We place bending machines in subcontract tube shops, keep them running there, and build the machines ourselves. We need a CNC tube bender with an automatic loader and an end former, so that one operator can look after several machines.

1. The work is steel tube, 25.4 mm outside by 2 mm wall, yield about 280 MPa. Blanks are 720 mm long today. The store must take lengths up to 1,200 mm and hold at least 25 blanks.
2. One part may mix centreline radii of 38, 50 and 63 mm, with no tool change and no hand loading. Bends go up to 180° after springback.
3. One end of the tube is necked to 22 mm outside, over at least 15 mm.
4. A part with a necked end, one bend of 25° and one of 180° takes no more than 25 s, loading included.
5. The bender's chuck and the loader must each handle 5 kg.
6. At rest the machine fits a floor area of 4.4 by 2.3 m. No moving part rises above 2.3 m. It weighs no more than 2,000 kg, the limit of our lift truck.
7. Sites give 400 V three-phase, up to 10 kW, and air at 0.6 MPa. Our standard operator console stands apart and connects by one cable.
8. It works two shifts in workshops at 5 to 35 °C.
9. Emergency stop follows IEC 60204-1, with a button wherever people load or set up.
10. One technician can change bending tools and worn guides on site with hand tools. Bought parts are standard sizes.
11. We build 60 a year. This is a middle-priced machine: cost matters, but so does a breakdown at a customer's site.

**Design reasoning**

## What the tube asks of the machine

The plastic section modulus is (25.4³ − 21.4³)/6 = 1,098 mm³. At yield the tube resists with about 307 N·m, and with 384 N·m once hardened to 350 MPa. On the 38 mm radius the grips must pull 384/0.038 = 10.1 kN. Drag from wiper and pressure die comes on top; I estimate 12 to 18 kN in all.

Necking from 25.4 to 22 mm ideally takes 350 MPa × 147 mm² × 0.144 = 7.4 kN. I allow double for friction.

## Three radii without a tool change

Changing dies by hand breaks the 25 s cycle. I stack three bend dies on one post, 60 mm apart, and bring the right level to the tube.

Either the tube line or the head must move. Moving the tube line would also move chuck, mandrel line and loader target. So the head lifts 120 mm and shifts sideways from −65 to +35 mm. The shift clears the tube before each change of level and sets the bend axis one radius from the tube line.

- **Lift:** the head, saddle included, is put at 390 kg, or 3.8 kN. A 50 mm cylinder gives 19 kN.
- **Shift:** 400 W, 5:1 and a ball screw of 10 mm lead give 3.4 kN.
- **Lift rails:** 3.8 kN at 0.54 m, over blocks 247 mm apart, is about 4.2 kN a block. Size 25 carries 26.5 kN.

## Turning the arm: servo or oil

A hydraulic rack on an 80 mm pitch radius needs 8.75 kN at 251 mm/s. At 140 bar that is 9.4 l/min. The pressure-die follower takes 9.6 l/min at the same moment, so a 16 l/min pump fails.

A 2.5 kW servo with a 50:1 gearbox and a 20:47:40 gear train gives 100:1 in all: 8 N·m becomes about 700 N·m after losses, at 180°/s. That is 1.8 times the hardened tube's moment, but with drag the highest pull takes 18 × 38 = 684 N·m, a margin of 2% on an estimate. The drive peaks at 1,400 N·m; whether motor and gears bear such bends all day has to be worked out.

Clamp and pressure die need high force over 40 mm inside a narrow arm, so they stay hydraulic. Each has a 50 mm cylinder, a rocker and a link.

## Holding the tube and the post

The clamp presses with 16 kN. Smooth grips (µ 0.15) hold 2 × 0.15 × 4/π × 16 = 6.1 kN, which slips. Serrated, hardened grips at µ 0.45 hold 18.3 kN.

The post steps from 60 to 50 to 36 mm. As a bend starts, the clamp's 16 kN and the pressure die's 12 kN push the top die the same way, so the lower step sees up to 28,000 × 94/12,200 = 216 MPa. Its 3 mm radius nearly doubles that locally, so the post's fatigue strength must be calculated before release. The clamp's thrust closes within the arm.

The pressure die's 12 kN does cross the spindle bearings. It acts 289 mm above the upper one, with 91 mm between their middles: 38 kN on the lower and 50 kN on the upper. Taper bearings 32014 carry that statically about three times over.

The follower strokes 200 mm, a standard length, while 190° on the 63 mm die draws 209 mm. Past 182° the tube therefore slides through the standing pressure die. That adds 0.15 × 4/π × 12 = 2.3 kN to a pull of 384/0.063 = 6.1 kN, well within the grip, and brings the arm's moment to about 530 of its 700 N·m.

## Chuck and carriage

| Axis | Needed | Available |
|---|---|---|
| Feed | 110 kg (estimate) × 5 m/s² = 550 N | 1,000 N, 940 mm/s |
| Rotation | 5 kg at 0.5 m off the line = 25 N·m | 57 N·m, 360°/s |
| Loader lift | whole gantry (estimate) + 5 kg = 45 kg = 441 N | 780 N |

A hydraulic cylinder closes a four-jaw collet through a pair of levers and a push tube. The tube can slide back inside, so the open collet runs further over it before a bend.

## Loading while bending

Blanks lie parallel in the store, at the end former and on the tube line. Three straight axes overhead therefore do the work; a six-axis arm brings three more than the job needs, and takes floor space. Two spring-closed air grippers hold the blank.

The former is bracketed to the bed's far side and necks the next tube while the head bends this one. Its vice clamps with 37 kN and its ram pushes with 50 kN. The vice opens only 5 mm, too little for a finger.

Blanks roll down a 9° ramp, and a lifter with three vees raises the first one to the grippers.

## Pieces and processes at 60 a year

Sixty machines do not repay casting patterns, so the large pieces are plate weldments, with their seats machined or ground where rails and bearings sit.

| Pieces | Material | Process |
|---|---|---|
| Bed, tank, doors, brackets | S235 | laser, folded, welded |
| Loader stand and roof | S235 square tube | sawn, welded |
| Gear case, arm, saddle | S235 plate | laser, milled or ground, dowelled |
| Spindle, die post | 42CrMo4 bar | turned |
| Gears; racks | 42CrMo4; C45 | gear cutting |
| Dies, collet, former jaws | 42CrMo4 | milled or turned, hardened |
| Slides, die holders, rockers | C45 | milled, or laser and bored |
| Gibs, wear strips, wiper | phosphor bronze | milled |
| Gantry plates | aluminium 6061-T6 | laser, drilled |
| Magazine ramp | stainless 304 | laser, folded |

Laser-cut parts keep to flat outlines and stock thicknesses. The deck is too long for the mill, so its rail seats are ground after welding.

Bought: servos, cylinders, profile rails, valves on ISO 4401-03 faces, bearings, pump and drives.

Cylinders cut to the exact travel would be made to order, so all have standard strokes:

- **Head lift, 125 mm:** 2.5 mm to spare at each end.
- **Clamp and pressure die, 50 mm:** they use 31 mm. The dies stop them, or else the end of the slot in which the slide's fork runs.
- **Former's vice, 25 mm:** it is open when drawn fully in, so the gap stays at 5 mm.
- **Collet, 25 mm:** with no tube in the collet it would run too far, so a horn on the closer bar stops its rod after 5 mm. At 140 bar the rod pushes with 11.3 kN, which puts about 220 MPa on the horn and 380 MPa on the bar's neck behind the headstock. So the bar is of C45 bought quenched and tempered, which yields at about 430 MPa, and the collet's reducing valve is set to 100 bar, which brings the neck down to 270 MPa.

## Lines to moving parts

A drag chain feeds the carriage and a smaller one the loader's trolley. Lines to the head hang in loops held only at their ends, because shift, lift and swing combine there. Their lengths are to be checked at assembly.

## Building and servicing

The bed is welded and levelled first, then takes power pack and controls through its side openings. The head is built on a bench and hung on the saddle. Carriage, former, stand and roof follow.

With the wiper unscrewed, the bend dies lift off after one nut. Each clamp die has two screws. The pressure dies' screws are bared by swinging the arm past 120° and running the follower forward. The bronze gibs unbolt from above once the die holder is off.

## Check against the brief

| Target | Verdict |
|---|---|
| Store, 1,200 mm, 25 blanks | Met: 1,382 mm to the divider, about 30 in one layer, though the divider lines up only about 19 of them at a time. Loader moves for lengths other than 720 mm: to be tested |
| Three radii, no tool change, no hand loading | Tool change and loading: met for 50 and 63 mm, with three dies on one post. That this wall bends well empty at 50/25.4 = 2 diameters isn't shown: trial bends must decide whether these dies need a mandrel too. **Missed for 38 mm**: it needs a plug mandrel, so those tubes are loaded by hand and not necked. The mandrel must draw back about 1.45 m, from the bend to behind a loaded 720 mm tube, and the former must neck the end away from the chuck, as the plug can't pass the neck; drive, floor length and cycle time have to be worked out |
| 180° after springback | Drive reaches 190°. A long return leg passes the wiper column to about 184°: to be tested |
| Neck to 22 mm over 15 mm | Met: 19 mm |
| 25 s | Estimated 21 s on the two larger dies: to be tested |
| 5 kg | Drives: met for holding and lifting, by the table above. The grippers' hold on 5 kg, and turning a bent 5 kg tube at full acceleration: to be tested |
| 4.4 × 2.3 × 2.3 m | Height met: 2.05 m with the mast raised. Floor still open: 3.98 × 2.09 m with the pedal stand parked in front, but without the fence, and with only 0.42 m of length left for the mandrel's 1.45 m stroke |
| 2,000 kg | Estimated 1,800 kg without the fence and the long mandrel stroke: to be weighed |
| 10 kW, air, console | Motor ratings total 9.5 kW before any new mandrel motor. At about 85% efficiency that draws 11.2 kW, plus 0.6 kW for 24 V and fans: too much at once. Feed rests during a bend, which saves only 1.2 kW, so the control must stagger the axes: to be planned, then measured. Air: met, 350 N at the lifter for 49 N of tube. Console link: met, one cable |
| 35 °C, two shifts | Cooler removes 3 kW at 30 K, so oil at 65 °C, or 75 °C if all the pump's 4 kW turns to heat. Mean heat in oil and electrical bay, and an oil grade for starts at 5 °C, are still to be settled, then tested |
| Emergency stop | Three buttons, at pedal stand, magazine and end former, stop category 1. The console is a control station too, but no stop line runs from it to the safety relay yet: its cable must carry one. Arm stops in 180 × 0.1/2 = 9°: to be tested |
| Service, standard sizes | Tool and guide changes: met in layout, times to be tested. Bearings, rails, valve faces and cylinder strokes are standard |
| Volume, price | Processes suit 60 a year; not costed |

Trade-offs, of which I accept only the last as it stands:

- At 38 mm the grip's 18.3 kN only just covers the highest pull. The clamp can rise to 21 kN, which holds 24 kN but puts 254 MPa on the post. This stays open until the pull is measured and post and arm are checked at that force.
- On the largest die the follower stops at 182°, and the tube slides through the pressure die for the last few degrees, which can scuff it. The buyer has yet to say whether such marks pass; if not, the follower needs a longer stroke.
- The wiper's feathered bronze tip is a wear part.

The machine has no fence, and that I don't accept. The arm sweeps to about 0.5 m ahead of its rest position, and the tube further. A fence round all moving axes, with a gate switch on the safety relay, must come with every machine; its line has to be worked out so that the store is filled from outside, and it takes extra floor.

The model that follows still lacks the fence, the console's stop line and the long mandrel stroke with its changed former. I hold back its release until it has all three.

design.py (build123d, millimetres) builds the pieces and their assembly, and ends with product, the parts list, where each made piece names the folder of its shop programs. Its other words: bodies: what moves as one, the first standing still; joins: how the copies of a body hold; joints: a tree, each at 0 in the pose drawn; loops: pins that close a linkage; couples: gears, screws, belts and cables; cables: drawn only; order: each copy with the way it comes from, and how far; show: about six seconds of the product at work; limbs: a latch, tab or flap that bends as part of its piece; yearly: how many are made in a year; spec: the ratings, loads, sizes and flows of such a product; drives: what moves each axis; tools: tool points with their payload; tolerances: datums, sizes and fits that matter, by piece. Part 1 of 8:

FILE: design.py
import math
from collections import namedtuple
from functools import cache
from itertools import accumulate

from build123d import *


def row(middle, pitch, count):
    return [middle + pitch * (k - (count - 1) / 2) for k in range(count)]


# Stock sheet and plate
T2, T3, T5, T6, T10, T13, T16, T19, T25 = 1.9, 3.04, 4.76, 6.35, 9.53, 12.7, 15.88, 19.05, 25.4
FACED = 18.2  # T19, ground on both faces
SEAT, SEAT_SPARE, BED_SEAT = 2, 3, 0.5  # seats of rails and blocks, cut after welding: depth, room on the side away from the shoulder, depth in the bed
PITCH = {3: 0.5, 4: 0.7, 5: 0.8, 6: 1, 8: 1.25, 10: 1.5, 12: 1.75, 16: 2, 20: 2.5, 24: 3}
CLEARANCE = {3: 3.4, 4: 4.5, 5: 5.5, 6: 6.6, 8: 9, 10: 11, 12: 13.5, 16: 17.5}
COUNTERBORE = {4: 8, 5: 10, 6: 11, 8: 15, 10: 18, 12: 20, 16: 26}
FLATS, BOLT_HEAD = {6: 10, 8: 13, 16: 24, 20: 30}, {8: 5.3, 20: 12.5}  # ISO 4032 and ISO 4017
PRESS, BEARING_FIT, RUNNING, PLAY = 0.03, 0.02, 0.03, 0.06  # on the diameter
GEAR_BACKLASH, RACK_BACKLASH, TUBE_CORNER = 0.2, 0.15, 1.5  # the corner of a square tube, in walls
KEYS = {14: (5, 5, 2.3), 22: (6, 6, 2.8), 40: (12, 8, 3.3), 50: (14, 9, 3.8), 60: (18, 11, 4.4), 70: (20, 12, 4.9)}  # DIN 6885 by shaft: width, height, depth in the hub
KEY_GAP, PINION_HUB, LEAD_IN = 0.3, 14, 1
EDGE_BREAK = 0.3  # on the cut edges of large plates that hands meet
X, Y, Z = Vector(1, 0, 0), Vector(0, 1, 0), Vector(0, 0, 1)
CUT, HOME = Mode.SUBTRACT, Location()

# The work: its line runs along y at x = 0
TUBE_D, TUBE_WALL, TUBE_Z = 25.4, 2, 1040

# Bought families
Rail = namedtuple("Rail", "width height screw sink top gap block_w block_l holes thread")
RAIL_25, RAIL_15 = Rail(23, 22, 6, 9, 40, 5.5, 48, 84, 35, 6), Rail(15, 15, 4, 5.3, 28, 4.3, 34, 61, 26, 4)
Servo = namedtuple("Servo", "frame circle screw flange pilot shaft reach gearbox motor")
SERVO_60, SERVO_100, SERVO_142 = Servo(60, 70, 5, 8, 50, 14, 38, 65, 110), Servo(100, 115, 8, 12, 95, 22, 55, 75, 145), Servo(142, 165, 10, 15, 130, 40, 82, 150, 235)
SMALL_HUB_D, SMALL_HUB, END_RECESS, END_GAP = 28, (6, 34), 22, 0.5  # an end screw clamps each hub against the collar of its small gearbox's shaft
RAIL_BUFFER = {RAIL_25: (24, 10), RAIL_15: (28, 8)}  # diameter, and height above the rail
Ram = namedtuple("Ram", "bore rod stroke side nose thread screw")
RAM_FLANGE, RAM_DEAD = 12, 70  # flange thickness; body length less the stroke
RACK_MODULE, RACK_BAR, RACK_SCREW_LINE = 2, 20, 10.5  # screws lie this far behind the pitch line
Chain = namedtuple("Chain", "width height pitch runs cheek pin end screw holes")  # holes: apart, and behind the end bracket's pin
LINE_CLIP, BUNDLE_CLIP, SLEEVE_CLIP, CLIP_WIDTH, CLIP_BAND, CLIP_REACH = 12, 20, 32, 13, 1.5, 10  # P-clips DIN 3016: their eyes; width; band; from screw to eye

# Bed: its front face is y = 0
BED_NEAR, BED_FAR, BED_LENGTH, BED_LOW = 480, -230, 2700, 85
SHELF_Z, DECK_Z, DECK_NEAR, BULKHEAD_Y = 800, 920, 230, 1430
BED_INSIDE, FLOOR_Z = (T19, BED_LENGTH - T10), BED_LOW + T6
NEAR_WALL, FAR_WALL, SKIN = (BED_NEAR - T6, BED_NEAR), (BED_FAR, BED_FAR + T6), (BED_NEAR, BED_NEAR + T3)
PANEL_Y, DOOR_Z, DOOR_LAP = (195, 1355), (180, 780), 30
DOOR_WIDTH, DOOR_MIDDLE, DOOR_GAP, WINDOW, LOCK_INSET, TONGUE_BACK = 575, 2090, 4, (320, 470), 44, T6 + 0.3
HINGE_D, HINGE_LEAF, HINGE_PITCH = 12, 30, 480
GAUGE_AT, HANDLE_AT, GRIP_AT, KNOB_AT, SIGHT_HOLE = (113, 615), (310, 430), (780, 485), (1285, 240), ((955, 1065), (500, 630))
FEET = [(415, -60), (-165, -60), (535, 2625), (-285, 2625)]
LUG_WIDTH, LUG_NOSE, LUG_TAIL = 130, 45, 160
PEDESTAL_AT, PEDESTAL_SIDE, PEDESTAL_Z = (60, 2550), 280, 990
UNIONS = [(x, z) for z in row(512, 48, 4) for x in (392, 330)]
OILER_AT, REGULATOR_AT, DISTRIBUTOR_AT = (400, 815), (280, 780), (420, 640)
SPARE_HOLES = [(434, 396), (434, 502), (286, 612)]  # M6, for hose clips
FRONT_WAYS, REAR_WAY, WAY_D = [(x, 170) for x in row(220, 60, 4)], (-110, 850), 44  # cable ways
FAR_WAYS, BULKHEAD_WAYS, SHELF_WAY = [(1380, 640), (1520, 330), (120, 330), (1290, 590)], [(360, 160), (100, 700)], (315, 1050)
FAR_WAY_SIZE, BULKHEAD_WAY_SIZE, SHELF_WAY_SIZE, WAY_CORNER, GLAND_D = (50, 90), (200, 60), (90, 70), 15, 40
BEND_CABLES, LEAD_CLIP_AT = [(13, -5), (7, 8)], (272, 420)  # power and encoder cable: diameter, and place in their gland; the clip of the head's switch leads
COOLER_AT, FAN_AT, VENT_AT, ISOLATOR_AT = (330, 560), (60, 620), (2630, 300), (330, 620)
BEACON_AT, BEACON_CIRCLE, GAUGE_CIRCLE, LOCK_HOLES, HANDLE_HOLES, GRIP_HOLES = (420, 2650), 48, 76, 96, 150, 100

# Oil bay and electrical bay
TANK_X, TANK_Y, TANK_HEIGHT, SKID_WIDTH = (-140, 340), (540, 1240), 230, 64  # 75 litres
TANK_Z = FLOOR_Z + T6
LID_Z, DRAIN_AT, GLASS_AT, BOSS_LENGTH, PORT_D = TANK_Z + TANK_HEIGHT + T13, (620, TANK_Z + 24), (1180, TANK_Z + 180), 20, 30
PUMP_AT, PUMP_FEET, PUMP_AXIS, SUCTION_AT = (-20, 900), (190, 140), 112, (-20, 602)  # IEC 112 M
HATCH_X, HATCH_Y, HATCH_LAP, GASKET = (-100, 120), (566, 662), 22, 2  # the tank is emptied and cleaned through it; the strainer comes out with its cover
HATCH_Z = LID_Z + 0.85 * GASKET + T5  # the gasket is squeezed by 15 per cent
MANIFOLD_AT, MANIFOLD_SIDE, VALVE_PITCH, VALVE_HOLES, FILTER_AT = (225, 800), 70, 52, (40.5, 32), (250, 1140)  # ISO 4401-03
VALVES_Y, HOIST_STATION, FOLLOWER_STATION, SANDWICH = row(MANIFOLD_AT[1], VALVE_PITCH, 8), 2, 3, 40
VALVES_Z = LID_Z + MANIFOLD_SIDE + 2 * SANDWICH
COOLER_SIDE, COOLER_CORE, COOLER_FAN, FAN_HOLES = 280, 95, 85, 135
TRAY_X, TRAY_Y, TRAY_Z, DRIVES_Z, CONTROLS_Z = -185, (1620, 2520), (230, 730), 360, 635
Module = namedtuple("Module", "width height depth spots")
BEND_DRIVE, FEED_DRIVE = Module(100, 190, 190, [(1910, DRIVES_Z)]), Module(70, 170, 180, [(2015, DRIVES_Z)])
SMALL_DRIVE, TERMINALS = Module(46, 160, 150, [(y, DRIVES_Z) for y in row(2300, 66, 5)]), Module(190, 60, 48, [(1740, DRIVES_Z)])
BREAKER, CONTACTOR, SUPPLY = Module(76, 120, 80, [(1668, CONTROLS_Z)]), Module(46, 86, 95, [(y, CONTROLS_Z) for y in row(1840, 56, 3)]), Module(64, 124, 115, [(1990, CONTROLS_Z)])
PUMP_BREAKER, SUPPLY_BREAKER = Module(45, 90, 80, [(1733, CONTROLS_Z)]), Module(18, 86, 70, [(1938, CONTROLS_Z)])
SAFETY_RELAY, CONTROLLER = Module(45, 100, 112, [(2148, CONTROLS_Z)]), Module(330, 96, 85, [(2340, CONTROLS_Z)])

# Bend head: its datum is the bend axis at the floor
BEND_RADII, DIE_HEIGHT, GRIP_LENGTH, DIE_LIP, GROOVE_ANGLE = (38, 50, 63), 60, 66, 0.5, 200  # three levels, the top one first
LEVELS = [TUBE_Z - DIE_HEIGHT * k for k in range(3)]
STACK = (LEVELS[2] - DIE_HEIGHT / 2, LEVELS[0] + DIE_HEIGHT / 2)
TOOTH_PITCH, TOOTH_FLANK, GRIP_LAND = 2, 14, 3  # buttress teeth in the grips of bend and clamp dies; a plain land is left at each end
TOOTH_DEPTH, GRIP_TEETH = TOOTH_PITCH * math.tan(math.radians(TOOTH_FLANK)), [TOOTH_PITCH * (k + 1) + GRIP_LAND - GRIP_LENGTH for k in range((GRIP_LENGTH - 2 * GRIP_LAND) // TOOTH_PITCH)]
BEND_Y, BEND_RANGE, SHIFT_RANGE, DIE_OPEN = -595, (0, 190), (-65, 35), 40
POST_D, POST_THREAD, POST_TOP, DIE_NUT_Z, DRIVE_PIN_AT, DRIVE_PIN_D = (36, 50, 60), (1098, 1130), 1210, 1102, (11, -46), 16
SEAT_D, SEAT_TOP, POST_SPIGOT, POST_RADIUS, POST_PLAY = 130, 864, 4, 3, 0.1  # the post is one piece with its flange, and thickens level by level toward it
DRIVE_PIN_ROOM = 0.45  # under the die spacer, so that the nut clamps the dies and never the sawn pin
POST_STEPS = [z - DIE_HEIGHT / 2 - POST_RADIUS - 1 for z in LEVELS[:2]]
GEAR_Z, GEAR_ROOM, GEAR_WIDTH, GEAR_MODULE, GEAR_TEETH, GEAR_LINE = 705, 80, 45, 4, (40, 47, 20), 72  # spindle, idler, pinion
BEND_PINION_WIDTH, BEND_HUB_D = GEAR_WIDTH + 3, 64
BEND_HUB_Z = -(BEND_PINION_WIDTH + PINION_HUB) / 2
IDLER_AT = GEAR_MODULE * (GEAR_TEETH[0] + GEAR_TEETH[1]) / 2
PINION_AT = IDLER_AT + GEAR_MODULE * (GEAR_TEETH[1] + GEAR_TEETH[2]) / 2
CASE_LOW, CASE_TOP = GEAR_Z - GEAR_ROOM / 2 - FACED, GEAR_Z + GEAR_ROOM / 2 + FACED
NOSE_R, COVER_PLAY, NECK_X, NECK_WIDTH, BACK_WIDTH, BACK_Z = 104, 0.6, 60, 260, 390, (445, 785)
NECK_FAR, NECK_NEAR = NECK_X - NECK_WIDTH / 2, NECK_X + NECK_WIDTH / 2
SADDLE_Y = -BEND_Y - RAIL_25.top - T19 + BED_SEAT + SEAT
BACK_Y = SADDLE_Y - RAIL_25.top - T19 + 2 * SEAT
SADDLE_Z, SHIFT_RAILS_Z, BALL_SCREW_AT, BALL_SCREW_LEAD = (395, 915), (490, 850), (BED_SEAT - 21, 670), 10
HOIST_RAILS_X = row(NECK_X, 330, 2)
SADDLE_X, SHIFT_BLOCKS = (-180, 185), (-116, 90)  # from the ball nut: the saddle's edges, and its blocks, which meet their buffers before an edge meets anything
CUP_D, CUP_SPIGOT, CUP_FLANGE, CUP_CIRCLE, CUP_SEAT, TAPER_WIDTH = 110, 130, 14, 155, 25, 25  # bearings 32014
JOURNAL_D, COLLAR_D, SPINDLE_TOP_D, SPINDLE_END_D, SPINDLE_Z, SPINDLE_THREAD = 70, 80, 70, 50, (608, 859), (630, 646)  # of bar bought quenched and tempered
ARM_SHOULDER = 1.5  # the spindle's radius under the arm, and the chamfer that clears it
CONE_TOP, CONE_LOW = CASE_TOP - CUP_SEAT + TAPER_WIDTH, CASE_LOW + CUP_SEAT - TAPER_WIDTH
GEAR_HUB, GEAR_FIT, CONE_SPACER_D = (92, 56), PRESS + BEARING_FIT, 78  # the gear slides on; the spacers keep its hub off the cages
COVER_ANGLES, COVER_SCREW_ANGLES = (133, 382.5), (180, 360)
PILLAR_D, PILLAR_R, PILLAR_ANGLES, PILLAR_SINK = 16, 94.5, row(260, 65, 3), 7  # pillars round the spindle gear keep the case's top and bottom apart against the bearings' thrust
IDLER_BORE, AXLE_D, IDLER_WIDTH = 80, 35, 34.9  # bearing 3307
CASE_FRONT, GEAR_KEY, ARM_KEY = 76, (JOURNAL_D, 56, GEAR_Z), (SPINDLE_TOP_D, 70, 821)  # keys: shaft, length, middle

# Spindle bearings 32014
TAPER_ROLLER_BEARING_BORE = 70  # bore
TAPER_ROLLER_BEARING_OD = 110  # outside diameter
TAPER_ROLLER_BEARING_T = 25  # width in all, back to back
TAPER_ROLLER_BEARING_B = 25  # width of the inner ring
TAPER_ROLLER_BEARING_CW = 19  # width of the outer ring
TAPER_ROLLER_BEARING_RI = 1.5  # inner ring: corner radius at the back, smallest
TAPER_ROLLER_BEARING_RO = 1.5  # outer ring: corner radius at the back, smallest
TAPER_ROLLER_BEARING_ROLLER = 9.4  # roller diameter, middle
TAPER_ROLLER_BEARING_N = 26  # rollers
TAPER_ROLLER_BEARING_ANGLE = 16.17  # outer raceway from the axis
TAPER_ROLLER_BEARING_LEAN = 14.66  # roller axis from the shaft's axis
TAPER_ROLLER_BEARING_APEX = -160.3  # height where the cones meet
TAPER_ROLLER_BEARING_S = 177.8  # from there to the roller's middle

# Swing arm and fixed arm: each is drawn about its own middle plane, and they share their slides and linkages
ARM_Y, FIXED_Y, ARM_WIDTH, ARM_ROOT, ARM_END, ARM_TOP, ARM_LOW, LUG_Z = -40, 112, 142, 112, 600, 800, 520, 629
ARM_INSIDE, ARM_UNDER, ARM_R = ARM_WIDTH - 2 * T19, ARM_TOP - FACED, ARM_WIDTH / 2 - ARM_Y
SLIDE_X, SLIDE_FOOT, SLIDE_NECK, SLIDE_STEP, SLIDE_TOP, GIB_X, GIB_TOP, GIB_GRIP = (135, 488), 100, 60, 820, 858, (140, 488), 842, 33
WAY_Z, SLIDE_PLAY = ARM_TOP + T3, 0.15  # the hardened slide runs on two bronze strips, which the gibs clamp
TRACK_X, TRACK_WIDTH, FORK_X, FORK_WIDTH = (135, 398), 84, (336, 396), 50
HOLDER_X, HOLDER_LENGTH, HOLDER_WIDTH, HOLDER_BASE, HOLDER_STEP, SET_BACK = 125, 135, 80, 124, 880, 122
TENON, TENON_DEPTH, ADJUSTER_Z, NUT_BLOCK_X = 30, 25, 955, (452, 488)
PIVOT, TOP_PIN, LOW_PIN, SLIDE_PIN, RAM_PIN = (456, 640), (476, 745), (425, 560), (366, 752), (235, 645)  # all but the pivot
PIVOT_D, PIN_D, CHEEK_GAP = 25, 20, 20
LINK_BUSH, ROCKER_BUSH = (28, 19), (33, 50)  # self-lubricating bronze: outside diameter and length
DOWEL_D, DOWEL_LENGTH, DOWEL_DEPTH, TOP_DOWEL_X, LUG_DOWEL_X, EAR_DOWEL = 12, 40, 24, 182, 160, (212, CASE_TOP - FACED / 2)  # set with retaining compound, they take the dies' thrust in shear
CLAMP_LENGTH, DIE_PORTS = math.dist(RAM_PIN, LOW_PIN), [(42, 0, 40), (42, 0, 120)]
STAY_SIDE, STAY_X, STAY_TOP, TALL_STAY_TOP, TWIN_X, TWIN_Y, STAY_HEAD = 50, 524, 1055, 1092, 556, (-15, 80), 75
STAY_CORNER, FORK_DEPTH, HOLDER_POCKET = 4, 36, ((HOLDER_LENGTH - 60, HOLDER_LENGTH - 8), HOLDER_WIDTH - 22, 66)
ARM_COVER_X, ARM_COVER_Z, ARM_COVER_POCKET = (148, 424), (608, 770), (60, 9.5)  # it covers the cylinder pin's flange
HANGER_X, HANGER_WIDTH, HANGER_Z, HANGER_FACE, SLEEVE_CLIP_Z = 340, 30, (435, 580), ARM_INSIDE / 2 - T5, 447  # inside the swing arm's rear side, it carries the sleeve's clip
# The wiper's column and arm stand between the tube and the leg that a U-bend brings back: long legs pass to 184 degrees
COLUMN_AT, COLUMN_D, COLUMN_Y, COLUMN_CAP, COLUMN_CAP_SIDE = (3, 168), 45, (105, 205), 40, 60
COLUMN_X, WIPER_Z = (COLUMN_AT[0] - T25 / 2, COLUMN_AT[0] + T25 / 2), (TUBE_Z - 20, TUBE_Z + 20)
WIPER_BACK, WIPER_Y, WIPER_DOWEL_Y, WIPER_NOSE, WIPER_KNEE, WIPER_RAKE, BELL_MOUTH = 8, (4, 104), 146, 12, 30, GROOVE_ANGLE - BEND_RANGE[1], 2.5
WIPER_FLANK = [(25.5, WIPER_Y[0]), (29, 14), (31, 40, 12), (BEND_RADII[0] - DIE_LIP, 47)]  # behind the feathered tip, its lips are cut back to where nose and groove leave a wall of 0.8 or more
FOLLOWER_Y, GUIDE_Y = (12, 402), (20, 410)
PRESSURE_DIE_Y = [(start, 255) for start in (13, 5, 2)]  # the upper dies start further back, to stay behind their clamp dies while the plate keeps pace with a larger radius
GUIDE_X = (HOLDER_X + SET_BACK - 32, HOLDER_X + SET_BACK)
FOLLOWER_X, HEAD_LIFT, HOIST_SPARE = GUIDE_X[0] - RAIL_25.top - T19, LEVELS[0] - LEVELS[2], 2.5
FOLLOWER_RAM, HOIST_RAM = Ram(32, 18, 200, 44, GUIDE_Y[1] + T16 - FOLLOWER_Y[1], 12, 6), Ram(50, 28, HEAD_LIFT + 2 * HOIST_SPARE, 66, BACK_Z[0] - SADDLE_Z[0] - HOIST_SPARE, 12, 10)

# Carriage: its datum is where the tube line meets the headstock's front face
CARRIAGE_Y, FEED_RANGE, FEED_GAUGE, FEED_RAIL_Y, FEED_RAIL_LENGTH, FEED_BLOCKS_Y = 700, (-430, 1200), 260, 1270, 2180, (-20, 375)
SLED_LOW = DECK_Z - BED_SEAT + RAIL_25.top - TUBE_Z
SLED_TOP = SLED_LOW + T19
DECK_WAYS, DECK_WAYS_Y = [(-FEED_GAUGE / 2 - 18, 18 - FEED_GAUGE / 2), (FEED_GAUGE / 2 - 18, 192)], (T19, FEED_RAIL_Y + FEED_RAIL_LENGTH / 2 + 20)  # the near one takes the rack too
STOCK_WIDTH, STOCK_LENGTH, STOCK_TOP, STOCK_SEAT, STOCK_BORES, CHUCK_BEARING = 130, 200, SLED_TOP + 119, 26, (76, 86), (95, 60, 18)  # bearings 7012
FEED_MOTOR_AT, FEED_TEETH, TURN_MOTOR_AT = (215, 50), 30, (-120, 185)
FEED_RACK_HOLE = 5.8  # ISO 273 coarse, for the long row of M5 screws
FEED_HUB_D, FEED_HUB_Z = 42, SERVO_100.reach - RACK_BAR - PINION_HUB / 2
NOSE_D, NOSE_BORE, NOSE_FLANGE, NOSE_CIRCLE, NOSE_Y, NOSE_THREAD, CAP_D = 68, 50, 102, 85, (-500, -22), (-500, -480), 74
COLLET_TIP, COLLET_CONE, COLLET_D, COLLET_MOUTH, COLLET_TRAVEL, PUSH_TUBE_D, PUSH_TUBE_Y = -605, 40, 46, 34, 6, 36, (-505, 315)
BELT_Y, BELT_WIDTH, BELT_PITCH, PULLEY_TEETH, CHUCK_KEY = 220.5, 25, 5, (60, 30), (50, 25, 221)  # 5MGT
PULLEY_D, PULLEY_WIDTH = [teeth * BELT_PITCH / math.pi - 1.14 for teeth in PULLEY_TEETH], BELT_WIDTH + 6
PUSH_TUBE_WALL, COLLET_SLIT, THRUST_BEARING = 4, (4.2, 86), (75, 45, 16)  # bearing 6009
COLLET_BACK, COLLET_BORE, COLLET_EASE, COLLET_NECK, COLLET_LEAD = 2.4, TUBE_D + 0.6, 0.5, (37, 42, 84), 6  # open; the neck is the jaws' spring: diameter, from, to
CAP_LOCK_WAY = (10, 6.1)  # length and width of the keyway in the nose's thread: it takes the cap's set screw at the nearest whole turn
DOG, COLLET_KEYWAY = (5.5, 4), (5.6, 3)  # the point of a set screw ISO 4028 M8: diameter and length; its keyway in the collet's guide: width and depth
COLLET_FLEX = 0.42  # degrees that the cap's cone bends each jaw at the end of the travel, with no tube in it
SERRATION, SERRATION_PITCH, SERRATION_DEPTH = 1.6, 2.4, 0.5  # grooves that leave narrow teeth in collet and former jaws
PUSH_PITCH, PUSH_THREADS, COLLAR_END = 1.5, (15, 32), 22  # collet and thrust collar are screwed on with thread lock
LEVER_Y, LEVER_PIVOT_Z, CLOSER_Z, LEVER_GAP, FULCRUM_D, LEVER_PIN_D, TRUNNION_D = 300, 72, 117, 98, 20, 12, 10
CLOSER_PISTON, CLOSER_STROKE, CLOSER_REACH, CLOSER_EYE = (103, 127), 25, 5, 26  # the collet cylinder is drawn fully in; with no tube in the collet, the closer bar's horn stops the eye of its rod after this reach
CLEVIS_GAP = 20.5  # of the collet cylinder: it takes the closer bar as the plate is rolled and painted
BUFFER_X, BUFFERS_Y = -70, (CARRIAGE_Y + FEED_RANGE[0] - 100, CARRIAGE_Y + FEED_RANGE[1] + 465)  # where the feed buffers lie on their stops
BUFFER, BUFFER_STUD, BUFFER_Z, FEED_STOP = (50, 40), (10, 20), TUBE_Z + SLED_LOW + T19 / 2 - DECK_Z, (60, 75)  # diameters and lengths; above the deck; the stop's width and height

# Mandrel extractor. No rod is fitted while the loader lays the tubes in from above: this wall is bent empty on the two larger dies (2 and 2.5 diameters).
# On the smallest it needs a plug mandrel, whose rod screws into the coupling; such tubes are loaded by hand from the front, and not necked
EXTRACTOR_Y, MANDREL_RAM, COUPLING_LENGTH = 2680, Ram(40, 22, 100, 56, 32, 16, 8), 70

# Drag chain: links of the lower run, of the bend, and of the upper run
CHAIN_X, CHAIN_Y, CHAIN_WIDTH, CHAIN_HEIGHT, CHAIN_RUNS, CHAIN_TURN = 315, 1170, 100, 44, (12, 4, 14), 36
CHAIN_RISE = sum(math.sin(math.radians(CHAIN_TURN * k)) for k in range(CHAIN_RUNS[1] + 1))  # from run to run, in pitches
CHAIN_PITCH = (TUBE_Z + SLED_TOP - SHELF_Z) / CHAIN_RISE
CHAIN_END_Y = CHAIN_Y + CHAIN_PITCH * (CHAIN_RUNS[0] - CHAIN_RUNS[2])
FEED_CHAIN = Chain(CHAIN_WIDTH, CHAIN_HEIGHT, CHAIN_PITCH, CHAIN_RUNS, 5, 16, 62, 6, (60, 48))

# Loader stand and magazine
LEG, LEG_WALL, LEGS_X, STAND_Y, LEG_LOW = 50, 3, (-1292, -530), (85, 1780), 95
BEAM, BEAM_WALL, ROOF_X, ROOF_Z, RUNWAY_X = 60, 4, (-1350, 13), 1540, -850
LEG_TOP, CAP_SIZE, CAP_HOLES = ROOF_Z - 2 * T10, (110, 60), (84, 34)
END_RAILS_Z, LONG_RAILS = (250, 1115, 1342), [(LEGS_X[0], 250), (LEGS_X[0], 1115), (LEGS_X[1], 250), (LEGS_X[1], 950)]
BRACE_ROOT, BRACE_Z, BRACE_X, BRACE_HOLE = LEGS_X[1] + LEG / 2 + 2 * T10, 1322, ROOF_X[1] - CAP_SIZE[0] / 2, 40
STRIP_Z, STRIP_PITCH, TIES_Y, VALVE_BOX_Y, VALVE_BOX_Z = 1375, 217, (400, 1300), STAND_Y[0] - LEG / 2 - T10, 560
RAMP_ANGLE, RAMP_Y, PICK_X, PICK_Z, BEARERS_Y = 9, (120, 1560), -470, 985, row(850, 620, 3)
RAMP_FAR, RAMP_SLOPE = LEGS_X[0] + LEG / 2, math.tan(math.radians(RAMP_ANGLE))
CHEEKS_Y, DIVIDER_Y, GUIDE_RODS, GUIDE_ROD_D, BLANK_LENGTH = (128, 1550), 855, [(-820, 1094), (-670, 1064)], 20, 720
LIFTER_Y, MIDDLE_VEE_Y, LIFTER_X, LIFTER_Z = (330, 1000), 622, (PICK_X - 12, PICK_X + 12), 920  # three vees carry blanks to 1400 long
VEE_SHOULDER, VEE_HORN, VEE_LEAD_IN, LIFTER_WEB = 3, 5, 4, 28  # a vee's shoulder lies under the ramp, and its horn leads it in behind the lip
VEE_SLOT, VEE_SLOT_BACK = 14, 14  # the ends of the ramp's slots guide the vees and take the push of the queue off the cylinder's rod
BLANKS_X, BLANK_Y = [PICK_X - k * TUBE_D for k in range(6)], DIVIDER_Y - 2 - BLANK_LENGTH
ESCAPEMENT_RAM = Ram(32, 12, 50, 45, 35, 8, 5)
ESCAPEMENT_AT = (PICK_X + 8, sum(LIFTER_Y) / 2, LIFTER_Z - T5 - ESCAPEMENT_RAM.nose)  # under the lifter, clear of the end former's axis

# Loader gantry: its datum is on the bridge's top face, over the tube line
BRIDGE_Y, BRIDGE_X, BRIDGE_WIDTH, LOADER_TEETH = 580, (-900, 8), (-60, 190), 36
TRAVEL_RANGE, TRAVERSE_RANGE, LIFT_RANGE = (-5, 930), (-230, 372), (-210, 50)
TRAVEL_RAIL_Y, TRAVEL_BLOCKS = 1103, (-25, 145)  # the middle of the runways' rails, and the blocks on the bridge
PINION_R, RUNWAY_RACK_X, TRAVEL_MOTOR_Y, TRAVERSE_MOTOR_AT, STOOL_HEIGHT = RACK_MODULE * LOADER_TEETH / 2, RUNWAY_X + BEAM / 2, 105, (-325, 150), 45
# The bridge's lines roll along a tray inside the roof, in four corrugated conduits that are clamped at the middle of the travel and on a tow arm
CONDUIT_D, CONDUITS, CONDUIT_CLAMP, CONDUIT_CLAMP_HOLES = 20, row(0, 22, 4), (116, 30, 26), 102
TOW_X, TOW_Y, TOW_TRAY_Z, TOW_TRAY_HALF = -1022, BRIDGE_Y + 40, ROOF_Z - 6, CONDUIT_CLAMP[0] / 2 + 8
TOW_TOP = TOW_TRAY_Z + 6 * CONDUIT_D
TROLLEY_TOP = -T16 - RAIL_15.top
TROLLEY_X, TROLLEY_Y, MAST_X, MAST_WIDTH, MAST_Z = (-735, -250), (-65, 120), -490, 130, (-154, 490)
MAST_Y = TROLLEY_Y[0] - T13 - RAIL_15.top
UPRIGHT_X, UPRIGHT_TOP = (MAST_X - 74, MAST_X + 48), 130
# The trolley's lines run in a drag chain, from the middle of the traverse to a bracket on the upright; it bends round the lift motor
CHAIN_BRACKET_X, CHAIN_BRACKET_TOP, TRAVERSE_CHAIN_AT = (MAST_X - 6, MAST_X + 40), UPRIGHT_TOP + T5, (MAST_X - 10, -28)  # the last is the pin at the chain's head
TRAVERSE_CHAIN, TRAVERSE_CHAIN_TURN = Chain(50, 24, CHAIN_BRACKET_TOP / CHAIN_RISE, (5, CHAIN_RUNS[1], 3), 3, 8, 36, 4, (22, 26)), 40  # the most that a pin turns
HAND_X, HAND_Y, HAND_LENGTH, HAND_SECTION, GRIPPER_PITCH, GRIP_DROP, FINGER_TRAVEL = -370, -158, 608, (30, 60), 490, 125, 6
HAND_TOP = MAST_Z[0] - T13
T_SLOT = [(0, -4), (2, -4), (2, -8), (9, -8), (9, 8), (2, 8), (2, 4), (0, 4)]  # slot 8: depth and height of its corners
HAND_FLANK = [(0, -HAND_SECTION[1] / 2), *[(deep, z + h) for z in row(0, HAND_SECTION[0], 2) for deep, h in T_SLOT], (0, HAND_SECTION[1] / 2)]
HAND_PROFILE = [(side * (HAND_SECTION[0] / 2 - deep), side * z) for side in (1, -1) for deep, z in HAND_FLANK]

# End former behind the carriage: its datum is the mouth of its jaws
FORMER_AT, FORMER_HALF, FORMER_DEPTH, FORMER_TOP, FORMER_BACK, JAW, TIE_BARS = (-400, 1600, 960), 74, 80, 92, 250, (60, 45), (122, 80)
VICE_OPEN, PUNCH_FLOOR, FORMER_APPROACH = 5, 42, 600  # the jaws open too little for a finger
GUIDE_BUSH, GUIDE_BUSH_BORE, GUIDE_BUSH_NOSE, GUARD_HALF, GUARD_CORNER = 40, TUBE_D + 1.6, 30, FORMER_HALF + 0.2, 16
JAW_GROOVES = row(2, SERRATION + 0.4, 36)
VICE_RAM, FORMING_RAM = Ram(63, 28, 25, 78, FORMER_TOP - VICE_OPEN - JAW[1], 16, 10), Ram(80, 40, 80, 100, 30, 20, 12)

# Pedal stand, parked by the head: for work it is carried outside the swing of arm and tube
PEDAL_AT, HOOD_X, HOOD_Y, HOOD_HEIGHT, STOP_POST, STOP_WALL, STOP_Z, WIRE_WAY = (570, -900), (-62, 62), (-110, 110), 100, 40, 2, 808, 20
STOP_BOX, RESET_AT = 68, (330, 730)  # the reset button is in the rear plate


def at(origin, z_dir=Z, x_dir=None):
    """The place of a piece whose own z points along z_dir."""
    return Plane(origin, (Y if abs(z_dir.X) > 0.99 else X) if x_dir is None else x_dir, z_dir).location


def polar(radius, degrees, centre=(0, 0)):
    return centre[0] + radius * math.cos(math.radians(degrees)), centre[1] + radius * math.sin(math.radians(degrees))


def circle_of(diameter, count, start=0, centre=(0, 0)):
    return [polar(diameter / 2, start + 360 * k / count, centre) for k in range(count)]


def about(middle, width):
    return middle - width / 2, middle + width / 2


def ends(span):
    """A span is (from, to), or a width about zero."""
    return sorted(span) if isinstance(span, (tuple, list)) else about(0, span)


def across(axis, offset):
    """The sketch plane across an axis: (y, z) across X, (x, z) across Y, (x, y) across Z."""
    return Plane.YZ.offset(offset) if axis == X else Plane.XZ.offset(-offset) if axis == Y else Plane.XY.offset(offset)


def block(x, y, z, mode=Mode.ADD):
    spans = [ends(s) for s in (x, y, z)]
    with Locations(tuple((a + b) / 2 for a, b in spans)):
        Box(*(b - a for a, b in spans), mode=mode)


def rod(d, axis, spots, span, mode=Mode.ADD):
    """Round bosses along an axis, at one spot or a list of them."""
    low, high = ends(span)
    with BuildSketch(across(axis, low)) as sketch:
        with Locations(*(spots if isinstance(spots, list) else [spots])):
            Circle(d / 2)
    extrude(sketch.sketch, high - low, dir=axis, mode=mode)


def bore(d, axis, spots, span):
    rod(d, axis, spots, span, CUT)


def slot(length, width, axis, spots, span, angle=0, mode=CUT):
    low, high = ends(span)
    with BuildSketch(across(axis, low)) as sketch:
        with Locations(*(spots if isinstance(spots, list) else [spots])):
            SlotOverall(length, width, rotation=angle)
    extrude(sketch.sketch, high - low, dir=axis, mode=mode)


def prism(corners, axis, span, mode=Mode.ADD):
    """An extruded outline; a corner's third number is its radius."""
    low, high = ends(span)
    with BuildSketch(across(axis, low)) as sketch:
        Polygon(*[c[:2] for c in corners], align=None)
        for radius in sorted({c[2] for c in corners if len(c) > 2 and c[2]}):
            fillet([sketch.vertices().sort_by_distance((*c[:2], 0))[0] for c in corners if c[2:] == (radius,)], radius)
    extrude(sketch.sketch, high - low, dir=axis, mode=mode)


def oblong(u, v, radius=0):
    (u0, u1), (v0, v1) = ends(u), ends(v)
    return [(u0, v0, radius), (u1, v0, radius), (u1, v1, radius), (u0, v1, radius)]


def octagon(u, v, cut):
    (u0, u1), (v0, v1) = ends(u), ends(v)
    return [(u0 + cut, v0), (u1 - cut, v0), (u1, v0 + cut), (u1, v1 - cut), (u1 - cut, v1), (u0 + cut, v1), (u0, v1 - cut), (u0, v0 + cut)]


def spun(*corners, mode=Mode.ADD):
    """A section of (diameter, z) revolved about z; a corner's third number is its chamfer."""
    with BuildSketch(Plane.XZ) as sketch:
        Polygon(*[(c[0] / 2, c[1]) for c in corners], align=None)
        for d, z, size in (c for c in corners if len(c) > 2 and c[2]):
            chamfer(sketch.vertices().sort_by_distance((d / 2, z, 0))[0], size)
    revolve(sketch.sketch, Axis.Z, mode=mode)


def ring(outer, inner, span, edge=0.5):
    low, high = ends(span)
    spun((inner, low, edge), (outer, low, edge), (outer, high, edge), (inner, high, edge))


def lead_ins(d, axis, spots, span, size=LEAD_IN, sides=(0, 1), deep=None):
    """Lead-in chamfers at the low (0) and high (1) end of bores."""
    for side in sides:
        with Locations(*[Plane(across(axis, ends(span)[side]).from_local_coords(spot), z_dir=axis * (1 - 2 * side)).location for spot in (spots if isinstance(spots, list) else [spots])]):
            Cone(d / 2 + size, d / 2 - size, 2 * (deep or size), align=(Align.CENTER, Align.CENTER, Align.MIN), mode=CUT)


def break_edges(part, thickness):
    """Deburrs both faces of a flat or folded plate, along its outline and the cut-outs that it has so far."""
    through = part.edges().filter_by(lambda edge: abs(edge.length - thickness) < 0.001)
    cuts = [face for face in part.faces() if any(edge in through for edge in face.edges())]
    chamfer([edge for face in cuts for edge in face.edges() if edge not in through], EDGE_BREAK)


def shoulder_radius(part, d, z, radius):
    fillet([edge for edge in part.edges().filter_by(GeomType.CIRCLE) if (edge.arc_center - Z * z).length < 0.01 and abs(edge.radius - d / 2) < 0.01], radius)


Fold = namedtuple("Fold", "line thickness radius axis")  # the sheet lies on the left of its line


def folded(fold, span):
    points = [Vector(*p) for p in fold.line]
    ways = [(b - a).normalized() for a, b in zip(points, points[1:])]
    face, back = [], []
    for point, before, after in zip(points, [ways[0], *ways], [*ways, ways[-1]]):
        turn = before.cross(after).Z
        other = point + Z.cross(before + after) * (fold.thickness / (1 + before.dot(after)))
        radii = (0, 0) if abs(turn) < 1e-6 else (fold.radius + fold.thickness, fold.radius)[::1 if turn > 0 else -1]
        face.append((point.X, point.Y, radii[0]))
        back.append((other.X, other.Y, radii[1]))
    prism(face + back[::-1], fold.axis, span)


def box_tube(side, wall, axis, span):
    prism(oblong(side, side, TUBE_CORNER * wall), axis, span)
    prism(oblong(side - 2 * wall, side - 2 * wall, wall / 2), axis, span, CUT)


def tapped(d, depth, mouths, way):
    """Blind threads, each with its tap drill two pitches deeper."""
    core, floor = round(d - PITCH[d] + 0.001, 1), depth + 2 * PITCH[d]
    with BuildPart(mode=Mode.PRIVATE) as hole:
        spun((0, 0), (d, 0), (d, depth), (core, depth), (core, floor), (0, floor + 0.3 * core))
    with Locations(*[Plane(Vector(m), z_dir=way).location for m in mouths]):
        add(hole.part, mode=CUT)


def reamed(d, depth, mouths, way):
    """Blind holes for dowels."""
    with BuildPart(mode=Mode.PRIVATE) as hole:
        spun((0, 0), (d, 0), (d, depth), (0, depth + 0.3 * d))
    with Locations(*[Plane(Vector(m), z_dir=way).location for m in mouths]):
        add(hole.part, mode=CUT)


def hexagon(flats, span, mode=Mode.ADD):
    prism(circle_of(flats / math.cos(math.pi / 6), 6), Z, span, mode)


def keyed_bore(d, span, fit=0):
    width, _, depth = KEYS[d]
    bore(d + fit, Z, (0, 0), span)
    block((0, d / 2 + depth), width, span, CUT)


def key(d, length, z, mode=Mode.ADD):
    """A round-ended key on the +x side of a shaft, or its seat."""
    width, height, depth = KEYS[d]
    top = d / 2 + depth - KEY_GAP
    slot(length, width, X, (0, z), (top - height, top), 90, mode)


def gear(module, teeth, span, backlash=GEAR_BACKLASH):
    """Involute teeth of 20 degrees, one of them on +x."""
    pitch, angle = module * teeth / 2, math.radians(20)
    base, root, tip = pitch * math.cos(angle), pitch - 1.25 * module, pitch + module
    radii = [max(base, root) + (tip - max(base, root)) * (k / 5) ** 1.5 for k in range(6)]
    rolls = [math.acos(min(base / r, 1)) for r in radii]
    halves = [math.degrees((math.pi * module / 2 - backlash) / (2 * pitch) + math.tan(angle) - angle - math.tan(a) + a) for a in rolls]
    edges, (low, high), foot = [], ends(span), halves[0] * max(base / root, 1) ** 2
    for middle in (360 * k / teeth for k in range(teeth)):
        for side in (-1, 1):
            edges.append(Edge.make_spline([Vector(*polar(r, middle + side * h)) for r, h in zip(radii, halves)]))
            if root < base:
                edges.append(Edge.make_line(polar(root, middle + side * foot), polar(base, middle + side * halves[0])))
        edges.append(Edge.make_three_point_arc(*[polar(tip, middle + a) for a in (-halves[-1], 0, halves[-1])]))
        edges.append(Edge.make_three_point_arc(*[polar(root, middle + a) for a in (foot, 180 / teeth, 360 / teeth - foot)]))
    extrude(Pos(0, 0, low) * Face(Wire(edges)), high - low, dir=Z, clean=False)


class Screws:
    """A set of equal screws. seats: where the heads bear; way: where the shanks point; grip: from seat to thread;
    on: the body that carries the set, and the datum of its unit, once for each time that the set occurs.
    Cap screws are of class 12.9, and all screws go in with medium thread lock."""
    sets = []

    def __init__(self, d, length, grip, way, seats, on, kind="Screw"):
        self.d, self.length, self.grip, self.way, self.on, self.kind = d, length, grip, way, on, kind
        self.seats, self.piece = [Vector(s) for s in seats], f"{kind} M{d}x{length}"
        before = sum(len(s.seats) * len(s.on) for s in Screws.sets if s.piece == self.piece)
        self.names = [[f"{self.piece}-{before + k * len(seats) + n + 1}" for n in range(len(seats))] for k in range(len(on))]
        Screws.sets.append(self)

    def drill(self, d, start, end):
        with Locations(*[Plane(s + self.way * ((start + end) / 2), z_dir=self.way).location for s in self.seats]):
            Cylinder(d / 2, end - start, mode=CUT)

    def clear(self, sink=0):
        self.drill(CLEARANCE[self.d], 0, self.grip)
        if sink:
            self.drill(COUNTERBORE[self.d], -sink, 0)

    def tap(self, through=0):
        if through:
            self.drill(self.d, self.grip, self.grip + through)
        else:
            tapped(self.d, math.ceil(self.length - self.grip + 1.5 * PITCH[self.d]), [s + self.way * self.grip for s in self.seats], self.way)

    def driven(self, k=0, travel=0, onward=()):
        out, travel = Plane(self.on[k][1] * at((0, 0, 0), -self.way)).z_dir, travel or self.length + 2
        return lead([out * travel, *onward], *self.names[k]) if onward else put(out, *self.names[k], travel=travel)


@cache
def screw(kind, d, length):
    head, socket = {3: (5.5, 2.5), 4: (7, 3), 5: (8.5, 4), 6: (10, 5), 8: (13, 6), 10: (16, 8), 12: (18, 10), 16: (24, 14), 20: (30, 17)}[d]
    with BuildPart() as part:
        if kind == "Screw":
            top = d
            spun((0, -length), (d, -length, 0.6), (d, 0), (head, 0), (head, top, d / 10), (0, top))
        elif kind == "Button screw":
            top, (head, socket) = 0.55 * d, {3: (5.7, 2), 4: (7.6, 2.5), 5: (9.5, 3), 6: (10.5, 4), 8: (14, 5)}[d]
            spun((0, -length), (d, -length, 0.6), (d, 0), (head, 0), (head, 0.1 * d), (0.8 * head, 0.36 * d), (0.8 * d, top), (0, top))
        elif kind == "End screw":
            top, socket = 4, 3
            spun((0, -length), (d, -length, 0.6), (d, 0), (END_RECESS - 2, 0), (END_RECESS - 2, 1.5), (9.5, 1.5), (7.6, 3), (4, top), (0, top))
        elif kind == "Grease nipple":
            top, socket = 3, 3
            spun((0, -length), (d, -length, 0.6), (d, 0), (8, 0), (8, top, 0.5), (0, top))
        elif kind == "Dog screw":
            top, socket = 0, d / 2
            spun((0, -length), (DOG[0], -length), (DOG[0], DOG[1] - length), (d, DOG[1] - length, 0.6), (d, 0, 0.4), (0, 0))
        else:
            top, socket = 0, d / 2
            spun((0, -length), (d, -length, 0.6), (d, 0, 0.4), (0, 0))
        if kind == "Hex bolt":
            hexagon(FLATS[d], (0, BOLT_HEAD[d]))
        else:
            hexagon(socket, (top - d / 2, top), CUT)
    return part.part


def screws(piece):
    return [datum * Plane(seat, z_dir=-s.way).location * screw(s.kind, s.d, s.length) for s in Screws.sets if s.piece == piece for _, datum in s.on for seat in s.seats]


class Guide:
    """Parallel profile rails, each lying along its own x, and their blocks at the given stations."""

    def __init__(self, size, length, pitch, middles, along, up, stations):
        self.size, self.length, self.along, self.up, self.stations = size, length, along, up, stations
        self.holes = row(0, pitch, int((length - 20) // pitch) + 1)
        self.rails = [at(m, up, along) for m in middles]
        self.blocks = [place * Pos(s, 0, 0) for place in self.rails for s in stations]
        self.buffers, self.buffer_screws = [], None

    def rail_screws(self, length, on, buffered=0):
        """buffered: the length of the screws in the two end holes, if these carry buffers."""
        grip, high = self.size.height - self.size.sink, self.size.height + RAIL_BUFFER[self.size][1]
        if buffered:
            self.buffers = [place * Pos(s, 0, high) for place in self.rails for s in (self.holes[0], self.holes[-1])]
            self.buffer_screws = Screws(self.size.screw, buffered, high, -self.up, [place.position for place in self.buffers], on)
        return Screws(self.size.screw, length, grip, -self.up, [(place * Pos(s, 0, grip)).position for place in self.rails for s in (self.holes[1:-1] if buffered else self.holes)], on)

    def block_screws(self, length, plate, on):
        spots = ends(self.size.holes)
        return Screws(self.size.thread, length, plate, -self.up, [(place * Pos(a, b, self.size.top + plate)).position for place in self.blocks for a in spots for b in spots], on)

    def mounted(self, name, fixings, end):
        """The rails are screwed down, the blocks slid on from one end, and the ends shut by their buffers."""
        run = (self.length + self.size.block_l) / 2 + max(-end * s for s in self.stations) + 2
        closing = [put(self.up, *each(f"{name} buffer", len(self.buffers))), self.buffer_screws.driven()] if self.buffers else []
        return [put(self.up, *each(f"{name} rail", len(self.rails))), fixings.driven(), lead([self.along * end * run, self.up * 400], *each(f"{name} block", len(self.blocks))), *closing]


def rail_section(size, play=0):
    wide, waist, h = size.width / 2 + play, 0.36 * size.width + play, size.height
    side = [(wide, 0), (wide, 0.45 * h), (waist, 0.58 * h), (waist, 0.68 * h), (wide, 0.8 * h), (wide, h + play)]
    return side + [(-y, z) for y, z in side[::-1]]


def profile_rail(guide):
    size = guide.size  # rails come drilled at 60; where every second hole is capped, only those with a screw are drawn
    with BuildPart() as part:
        prism(rail_section(size), X, guide.length)
        with Locations(*[(s, 0, size.height) for s in guide.holes]):
            CounterBoreHole(CLEARANCE[size.screw] / 2, COUNTERBORE[size.screw] / 2, size.sink)
    return part.part


def rail_block(size):
    with BuildPart() as part:
        block(0.7 * size.block_l, size.block_w, (size.gap, size.top))
        block(size.block_l, size.block_w - 2, (size.gap, size.top - 2))
        prism(rail_section(size, 0.05), X, size.block_l, CUT)
        bore(size.thread, Z, [c[:2] for c in oblong(size.holes, size.holes)], (size.top - size.thread - 3, size.top))
    return part.part


def rail_buffer(size):
    """It stands in a rail's end counterbore, a little beyond the axis's range; the encoder is zeroed against it."""
    (d, high), spigot, hole = RAIL_BUFFER[size], COUNTERBORE[size.screw] - 0.2, CLEARANCE[size.screw]
    with BuildPart() as part:
        spun((hole, -high - size.sink + 1), (spigot, -high - size.sink + 1, 0.3), (spigot, -high), (d, -high), (d, 0, 0.5), (hole, 0))
    return part.part


def seat_span(middle, width):
    """Across a seat whose lower wall is the shoulder that its rail or block is pushed against."""
    return middle - width / 2, middle + width / 2 + SEAT_SPARE

class Rack:
    """A rack along its own x with its teeth toward +y and its pitch line at y = 0; a gap at x = 0 takes the pinion's tooth."""

    def __init__(self, behind, ahead, screw_count, place, screw_d=5, hole_d=None):
        self.step, self.place, self.screw_d, self.hole_d = math.pi * RACK_MODULE, place, screw_d, hole_d or CLEARANCE[screw_d]
        self.gaps = [k * self.step for k in range(-round(behind / self.step), round(ahead / self.step) + 1)]
        self.span = (self.gaps[0] - self.step / 2, self.gaps[-1] + self.step / 2)
        self.holes = row(sum(self.span) / 2, (behind + ahead - 40) // (screw_count - 1), screw_count)

    def screws(self, length, side, on):
        way = Plane(self.place).z_dir * -side
        return Screws(self.screw_d, length, RACK_BAR, way, [(self.place * Pos(s, -RACK_SCREW_LINE, side * RACK_BAR / 2)).position for s in self.holes], on)


def toothed_rack(rack):
    m, slope = RACK_MODULE, math.tan(math.radians(20))
    flanks = [(gap + side * (rack.step / 4 + y * slope), y) for gap in rack.gaps for side, y in ((-1, m), (-1, -1.25 * m), (1, -1.25 * m), (1, m))]
    with BuildPart() as part:
        prism([(rack.span[1], m), (rack.span[1], m - RACK_BAR), (rack.span[0], m - RACK_BAR), (rack.span[0], m), *flanks], Z, RACK_BAR)
        bore(rack.hole_d, Z, [(s, -RACK_SCREW_LINE) for s in rack.holes], RACK_BAR)
    return part.part


def servo_gearbox(size):
    """A geared servo's mounting face is z = 0, and its shaft points to +z."""
    with BuildPart() as part:
        prism(oblong(size.frame, size.frame, 4), Z, (-size.flange, 0))
        rod(size.frame - 3, Z, (0, 0), (-size.gearbox, 0))
        rod(size.pilot - PLAY, Z, (0, 0), (0, 4))
        bore(size.shaft + 0.1, Z, (0, 0), (-40, 4))
        bore(CLEARANCE[size.screw], Z, circle_of(size.circle, 4, 45), (-size.flange, 0))
    return part.part


def servo_motor(size):
    back = -size.gearbox - size.motor
    with BuildPart() as part:
        prism(octagon(size.frame, size.frame, size.frame / 10), Z, (back + 25, -size.gearbox))
        bore(2.6 * size.screw, Z, circle_of(size.circle + 2, 4, 45), (back, 0))  # key ways to the flange screws
        prism(octagon(size.frame - 6, size.frame - 6, size.frame / 4), Z, (back, back + 25))  # encoder cap
        rod(18, X, [(0, back + 13), (0, back + 42)], (0, size.frame / 2 + 12))  # encoder and power sockets
    return part.part


def servo_shaft(size, fit=PRESS):
    with BuildPart() as part:
        spun((0, -39.9), (size.shaft + fit, -39.9), (size.shaft + fit, size.reach, 0.8), (0, size.reach))
        key(size.shaft, size.shaft + 2, size.reach - size.shaft / 2 - 3)
    return part.part


def servo_screws(size, length, place, on):
    return Screws(size.screw, length, size.flange, Plane(place).z_dir, [(place * Pos(*spot, -size.flange)).position for spot in circle_of(size.circle, 4, 45)], on)


def ram_holes(ram):
    return [c[:2] for c in oblong(ram.side - 18, ram.side + 22)]


def ram_ports(ram):
    return [(ram.side / 2 + 10, 0, z) for z in (-RAM_FLANGE - 11, 11 - ram.stroke - RAM_DEAD)]


def ram_barrel(ram):
    """A tie-rod cylinder with its front flange on z = 0 and its rod toward +z."""
    back = -ram.stroke - RAM_DEAD
    with BuildPart() as part:
        prism(oblong(ram.side, ram.side + 42, 4), Z, (-RAM_FLANGE, 0))
        for cap in ((-RAM_FLANGE - 22, -RAM_FLANGE), (back, back + 22)):
            prism(oblong(ram.side, ram.side, 4), Z, cap)
        rod(ram.bore + 8, Z, (0, 0), (back, 0))
        rod(ram.side / 8, Z, circle_of(1.1 * ram.side, 4, 45), (back - 5, -RAM_FLANGE))
        rod(16, X, [p[1:] for p in ram_ports(ram)], (0, ram_ports(ram)[0][0]))
        bore(ram.bore, Z, (0, 0), (back + 20, -30))
        bore(ram.rod + 0.1, Z, (0, 0), (-30, 0))
        bore(CLEARANCE[ram.screw], Z, ram_holes(ram), (-RAM_FLANGE, 0))
    return part.part


def ram_rod(ram):
    """Drawn fully in."""
    back, tip = 20 - ram.stroke - RAM_DEAD, ram.nose + ram.thread + 2
    with BuildPart() as part:
        spun((0, back), (ram.bore - 0.1, back), (ram.bore - 0.1, back + 20), (ram.rod, back + 20), (ram.rod, ram.nose), (ram.thread, ram.nose), (ram.thread, tip, 0.8), (0, tip))
    return part.part


def ram_screws(ram, length, place, on):
    return Screws(ram.screw, length, RAM_FLANGE, Plane(place).z_dir, [(place * Pos(*spot, -RAM_FLANGE)).position for spot in ram_holes(ram)], on)


def plain_ring(outer, inner, length, edge=0.5):
    with BuildPart() as part:
        ring(outer, inner, (0, length), edge)
    return part.part


def dowel(d, length):
    with BuildPart() as part:
        spun((0, 0), (d, 0, 0.8), (d, length, 0.8), (0, length))
    return part.part


def pull_dowel(d, length):
    """It is drawn out by the thread in its end at z = 0."""
    with BuildPart() as part:
        spun((0, -length), (d, -length, 0.8), (d, 0, 0.8), (d / 2, 0), (d / 2, -d), (0, -d))
    return part.part


def nut(d, height):
    with BuildPart() as part:
        hexagon(FLATS[d], (0, height))
        bore(d, Z, (0, 0), (0, height))
    return part.part


def circlip(outer, inner, thickness):
    with BuildPart() as part:
        ring(outer, inner, (0, thickness), 0)
        block(6, (0, outer), (0, thickness), CUT)
    return part.part


def grommet(hole, inside):
    with BuildPart() as part:
        spun((inside, -9), (hole, -9, 1), (hole, 0), (hole + 10, 0), (hole + 10, 5, 2), (inside, 5, 1))
    return part.part


def each(name, *numbers):
    """The copies 1 to n of a piece, or those from the first number to the second."""
    return [f"{name}-{k}" for k in range(numbers[0] if numbers[1:] else 1, numbers[-1] + 1)]


def put(way, *names, travel=400):
    return {"put": list(names), "from": [round(v, 6) for v in way], "travel": travel}


def lead(path, *names):
    return {"put": list(names), "path": [list(move) for move in path]}


def group(name, first, *steps):
    return {"group": name, "steps": [{"put": first if isinstance(first, list) else [first]}, *steps]}


def joined(how, one, *others):
    return [[other, one, how] for other in others]


def joint(name, kind, on, moves, place, axis, span=None, **more):
    return {"name": name, "type": kind, "on": on, "moves": moves, "at": list(place.position), "axis": list(axis), **({"range": list(span)} if span else {}), **more}


def pinned(one, other, place, axis):
    return {"between": [one, other], "at": list(place.position), "axis": list(axis)}


def drive(name, fixed, moving, rated, peak, speed, **more):
    return {"joint": name, "by": [fixed, moving], "rated": rated, "peak": peak, "speed": speed, **more}


def made(folder, material, finish, *threads, **more):
    return {"folder": folder, "material": material, "finish": finish, **({"threads": list(threads)} if threads else {}), **more}


def bought(name, material, finish, grams, *threads, **more):
    return {"bought": name, "material": material, "finish": finish, "grams": grams, **({"threads": list(threads)} if threads else {}), **more}


def thread(male, d, span, pitch=None, spot=(0, 0)):
    return {"male": male, "d": d, "pitch": pitch or PITCH[d], "from": [*spot, span[0]], "to": [*spot, span[1]]}


def cross_thread(d, outside, inside, z):
    """A set screw's thread through the wall of a hub, on its +y side."""
    return {"male": False, "d": d, "pitch": PITCH[d], "from": [0, outside / 2, z], "to": [0, inside / 2, z]}


def rod_thread(ram):
    return thread(True, ram.thread, (ram.nose, ram.nose + ram.thread + 2))


def block_threads(size):
    return [thread(False, size.thread, (size.top, size.top - size.thread - 3), spot=c[:2]) for c in oblong(size.holes, size.holes)]


# Datums, folds, guides and screw patterns
ON_FRAME = [("frame", HOME)]

SHELL = Fold([(BED_NEAR, BED_LOW), (BED_NEAR, SHELF_Z), (DECK_NEAR, SHELF_Z), (DECK_NEAR, DECK_Z - T19)], T6, 8, Y)
LUGS = [Pos(*spot, BED_LOW) * Rot(0, 0, turn) for spot, turn in zip(FEET, (0, 0, 90, -90))]
LUG_RIBS = [Pos(x, 0, BED_LOW) for x in (BED_NEAR - 8, BED_FAR + 8)] + [Pos(x, FEET[2][1] + 55, BED_LOW) * Rot(0, 0, turn) for x, turn in ((BED_NEAR, 90), (BED_FAR, -90))]
DOORS = [Pos(BED_NEAR, DOOR_MIDDLE, sum(DOOR_Z) / 2) * Rot(turn, 0, 0) * Pos(0, -DOOR_GAP / 2 - DOOR_WIDTH, 0) for turn in (0, 180)]
HINGES = [Pos((door * Pos(HINGE_D / 2 + T3, -8, 0)).position + Z * z) for door in DOORS for z in ends(HINGE_PITCH)]
LOCKS = [door * at((T3, DOOR_WIDTH - LOCK_INSET, 0), X) for door in DOORS]
EARTH_STUDS = [*[door * at((0, 65, 0), -X) for door in DOORS], at((BED_NEAR, PANEL_Y[1] - 70, 700), -X), at((FAR_WALL[1], 1520, 480), X), at((LEGS_X[1] + LEG / 2, STAND_Y[1], 340), X)]
ISOLATOR = at((ISOLATOR_AT[0], BED_INSIDE[1], ISOLATOR_AT[1]), -Y)
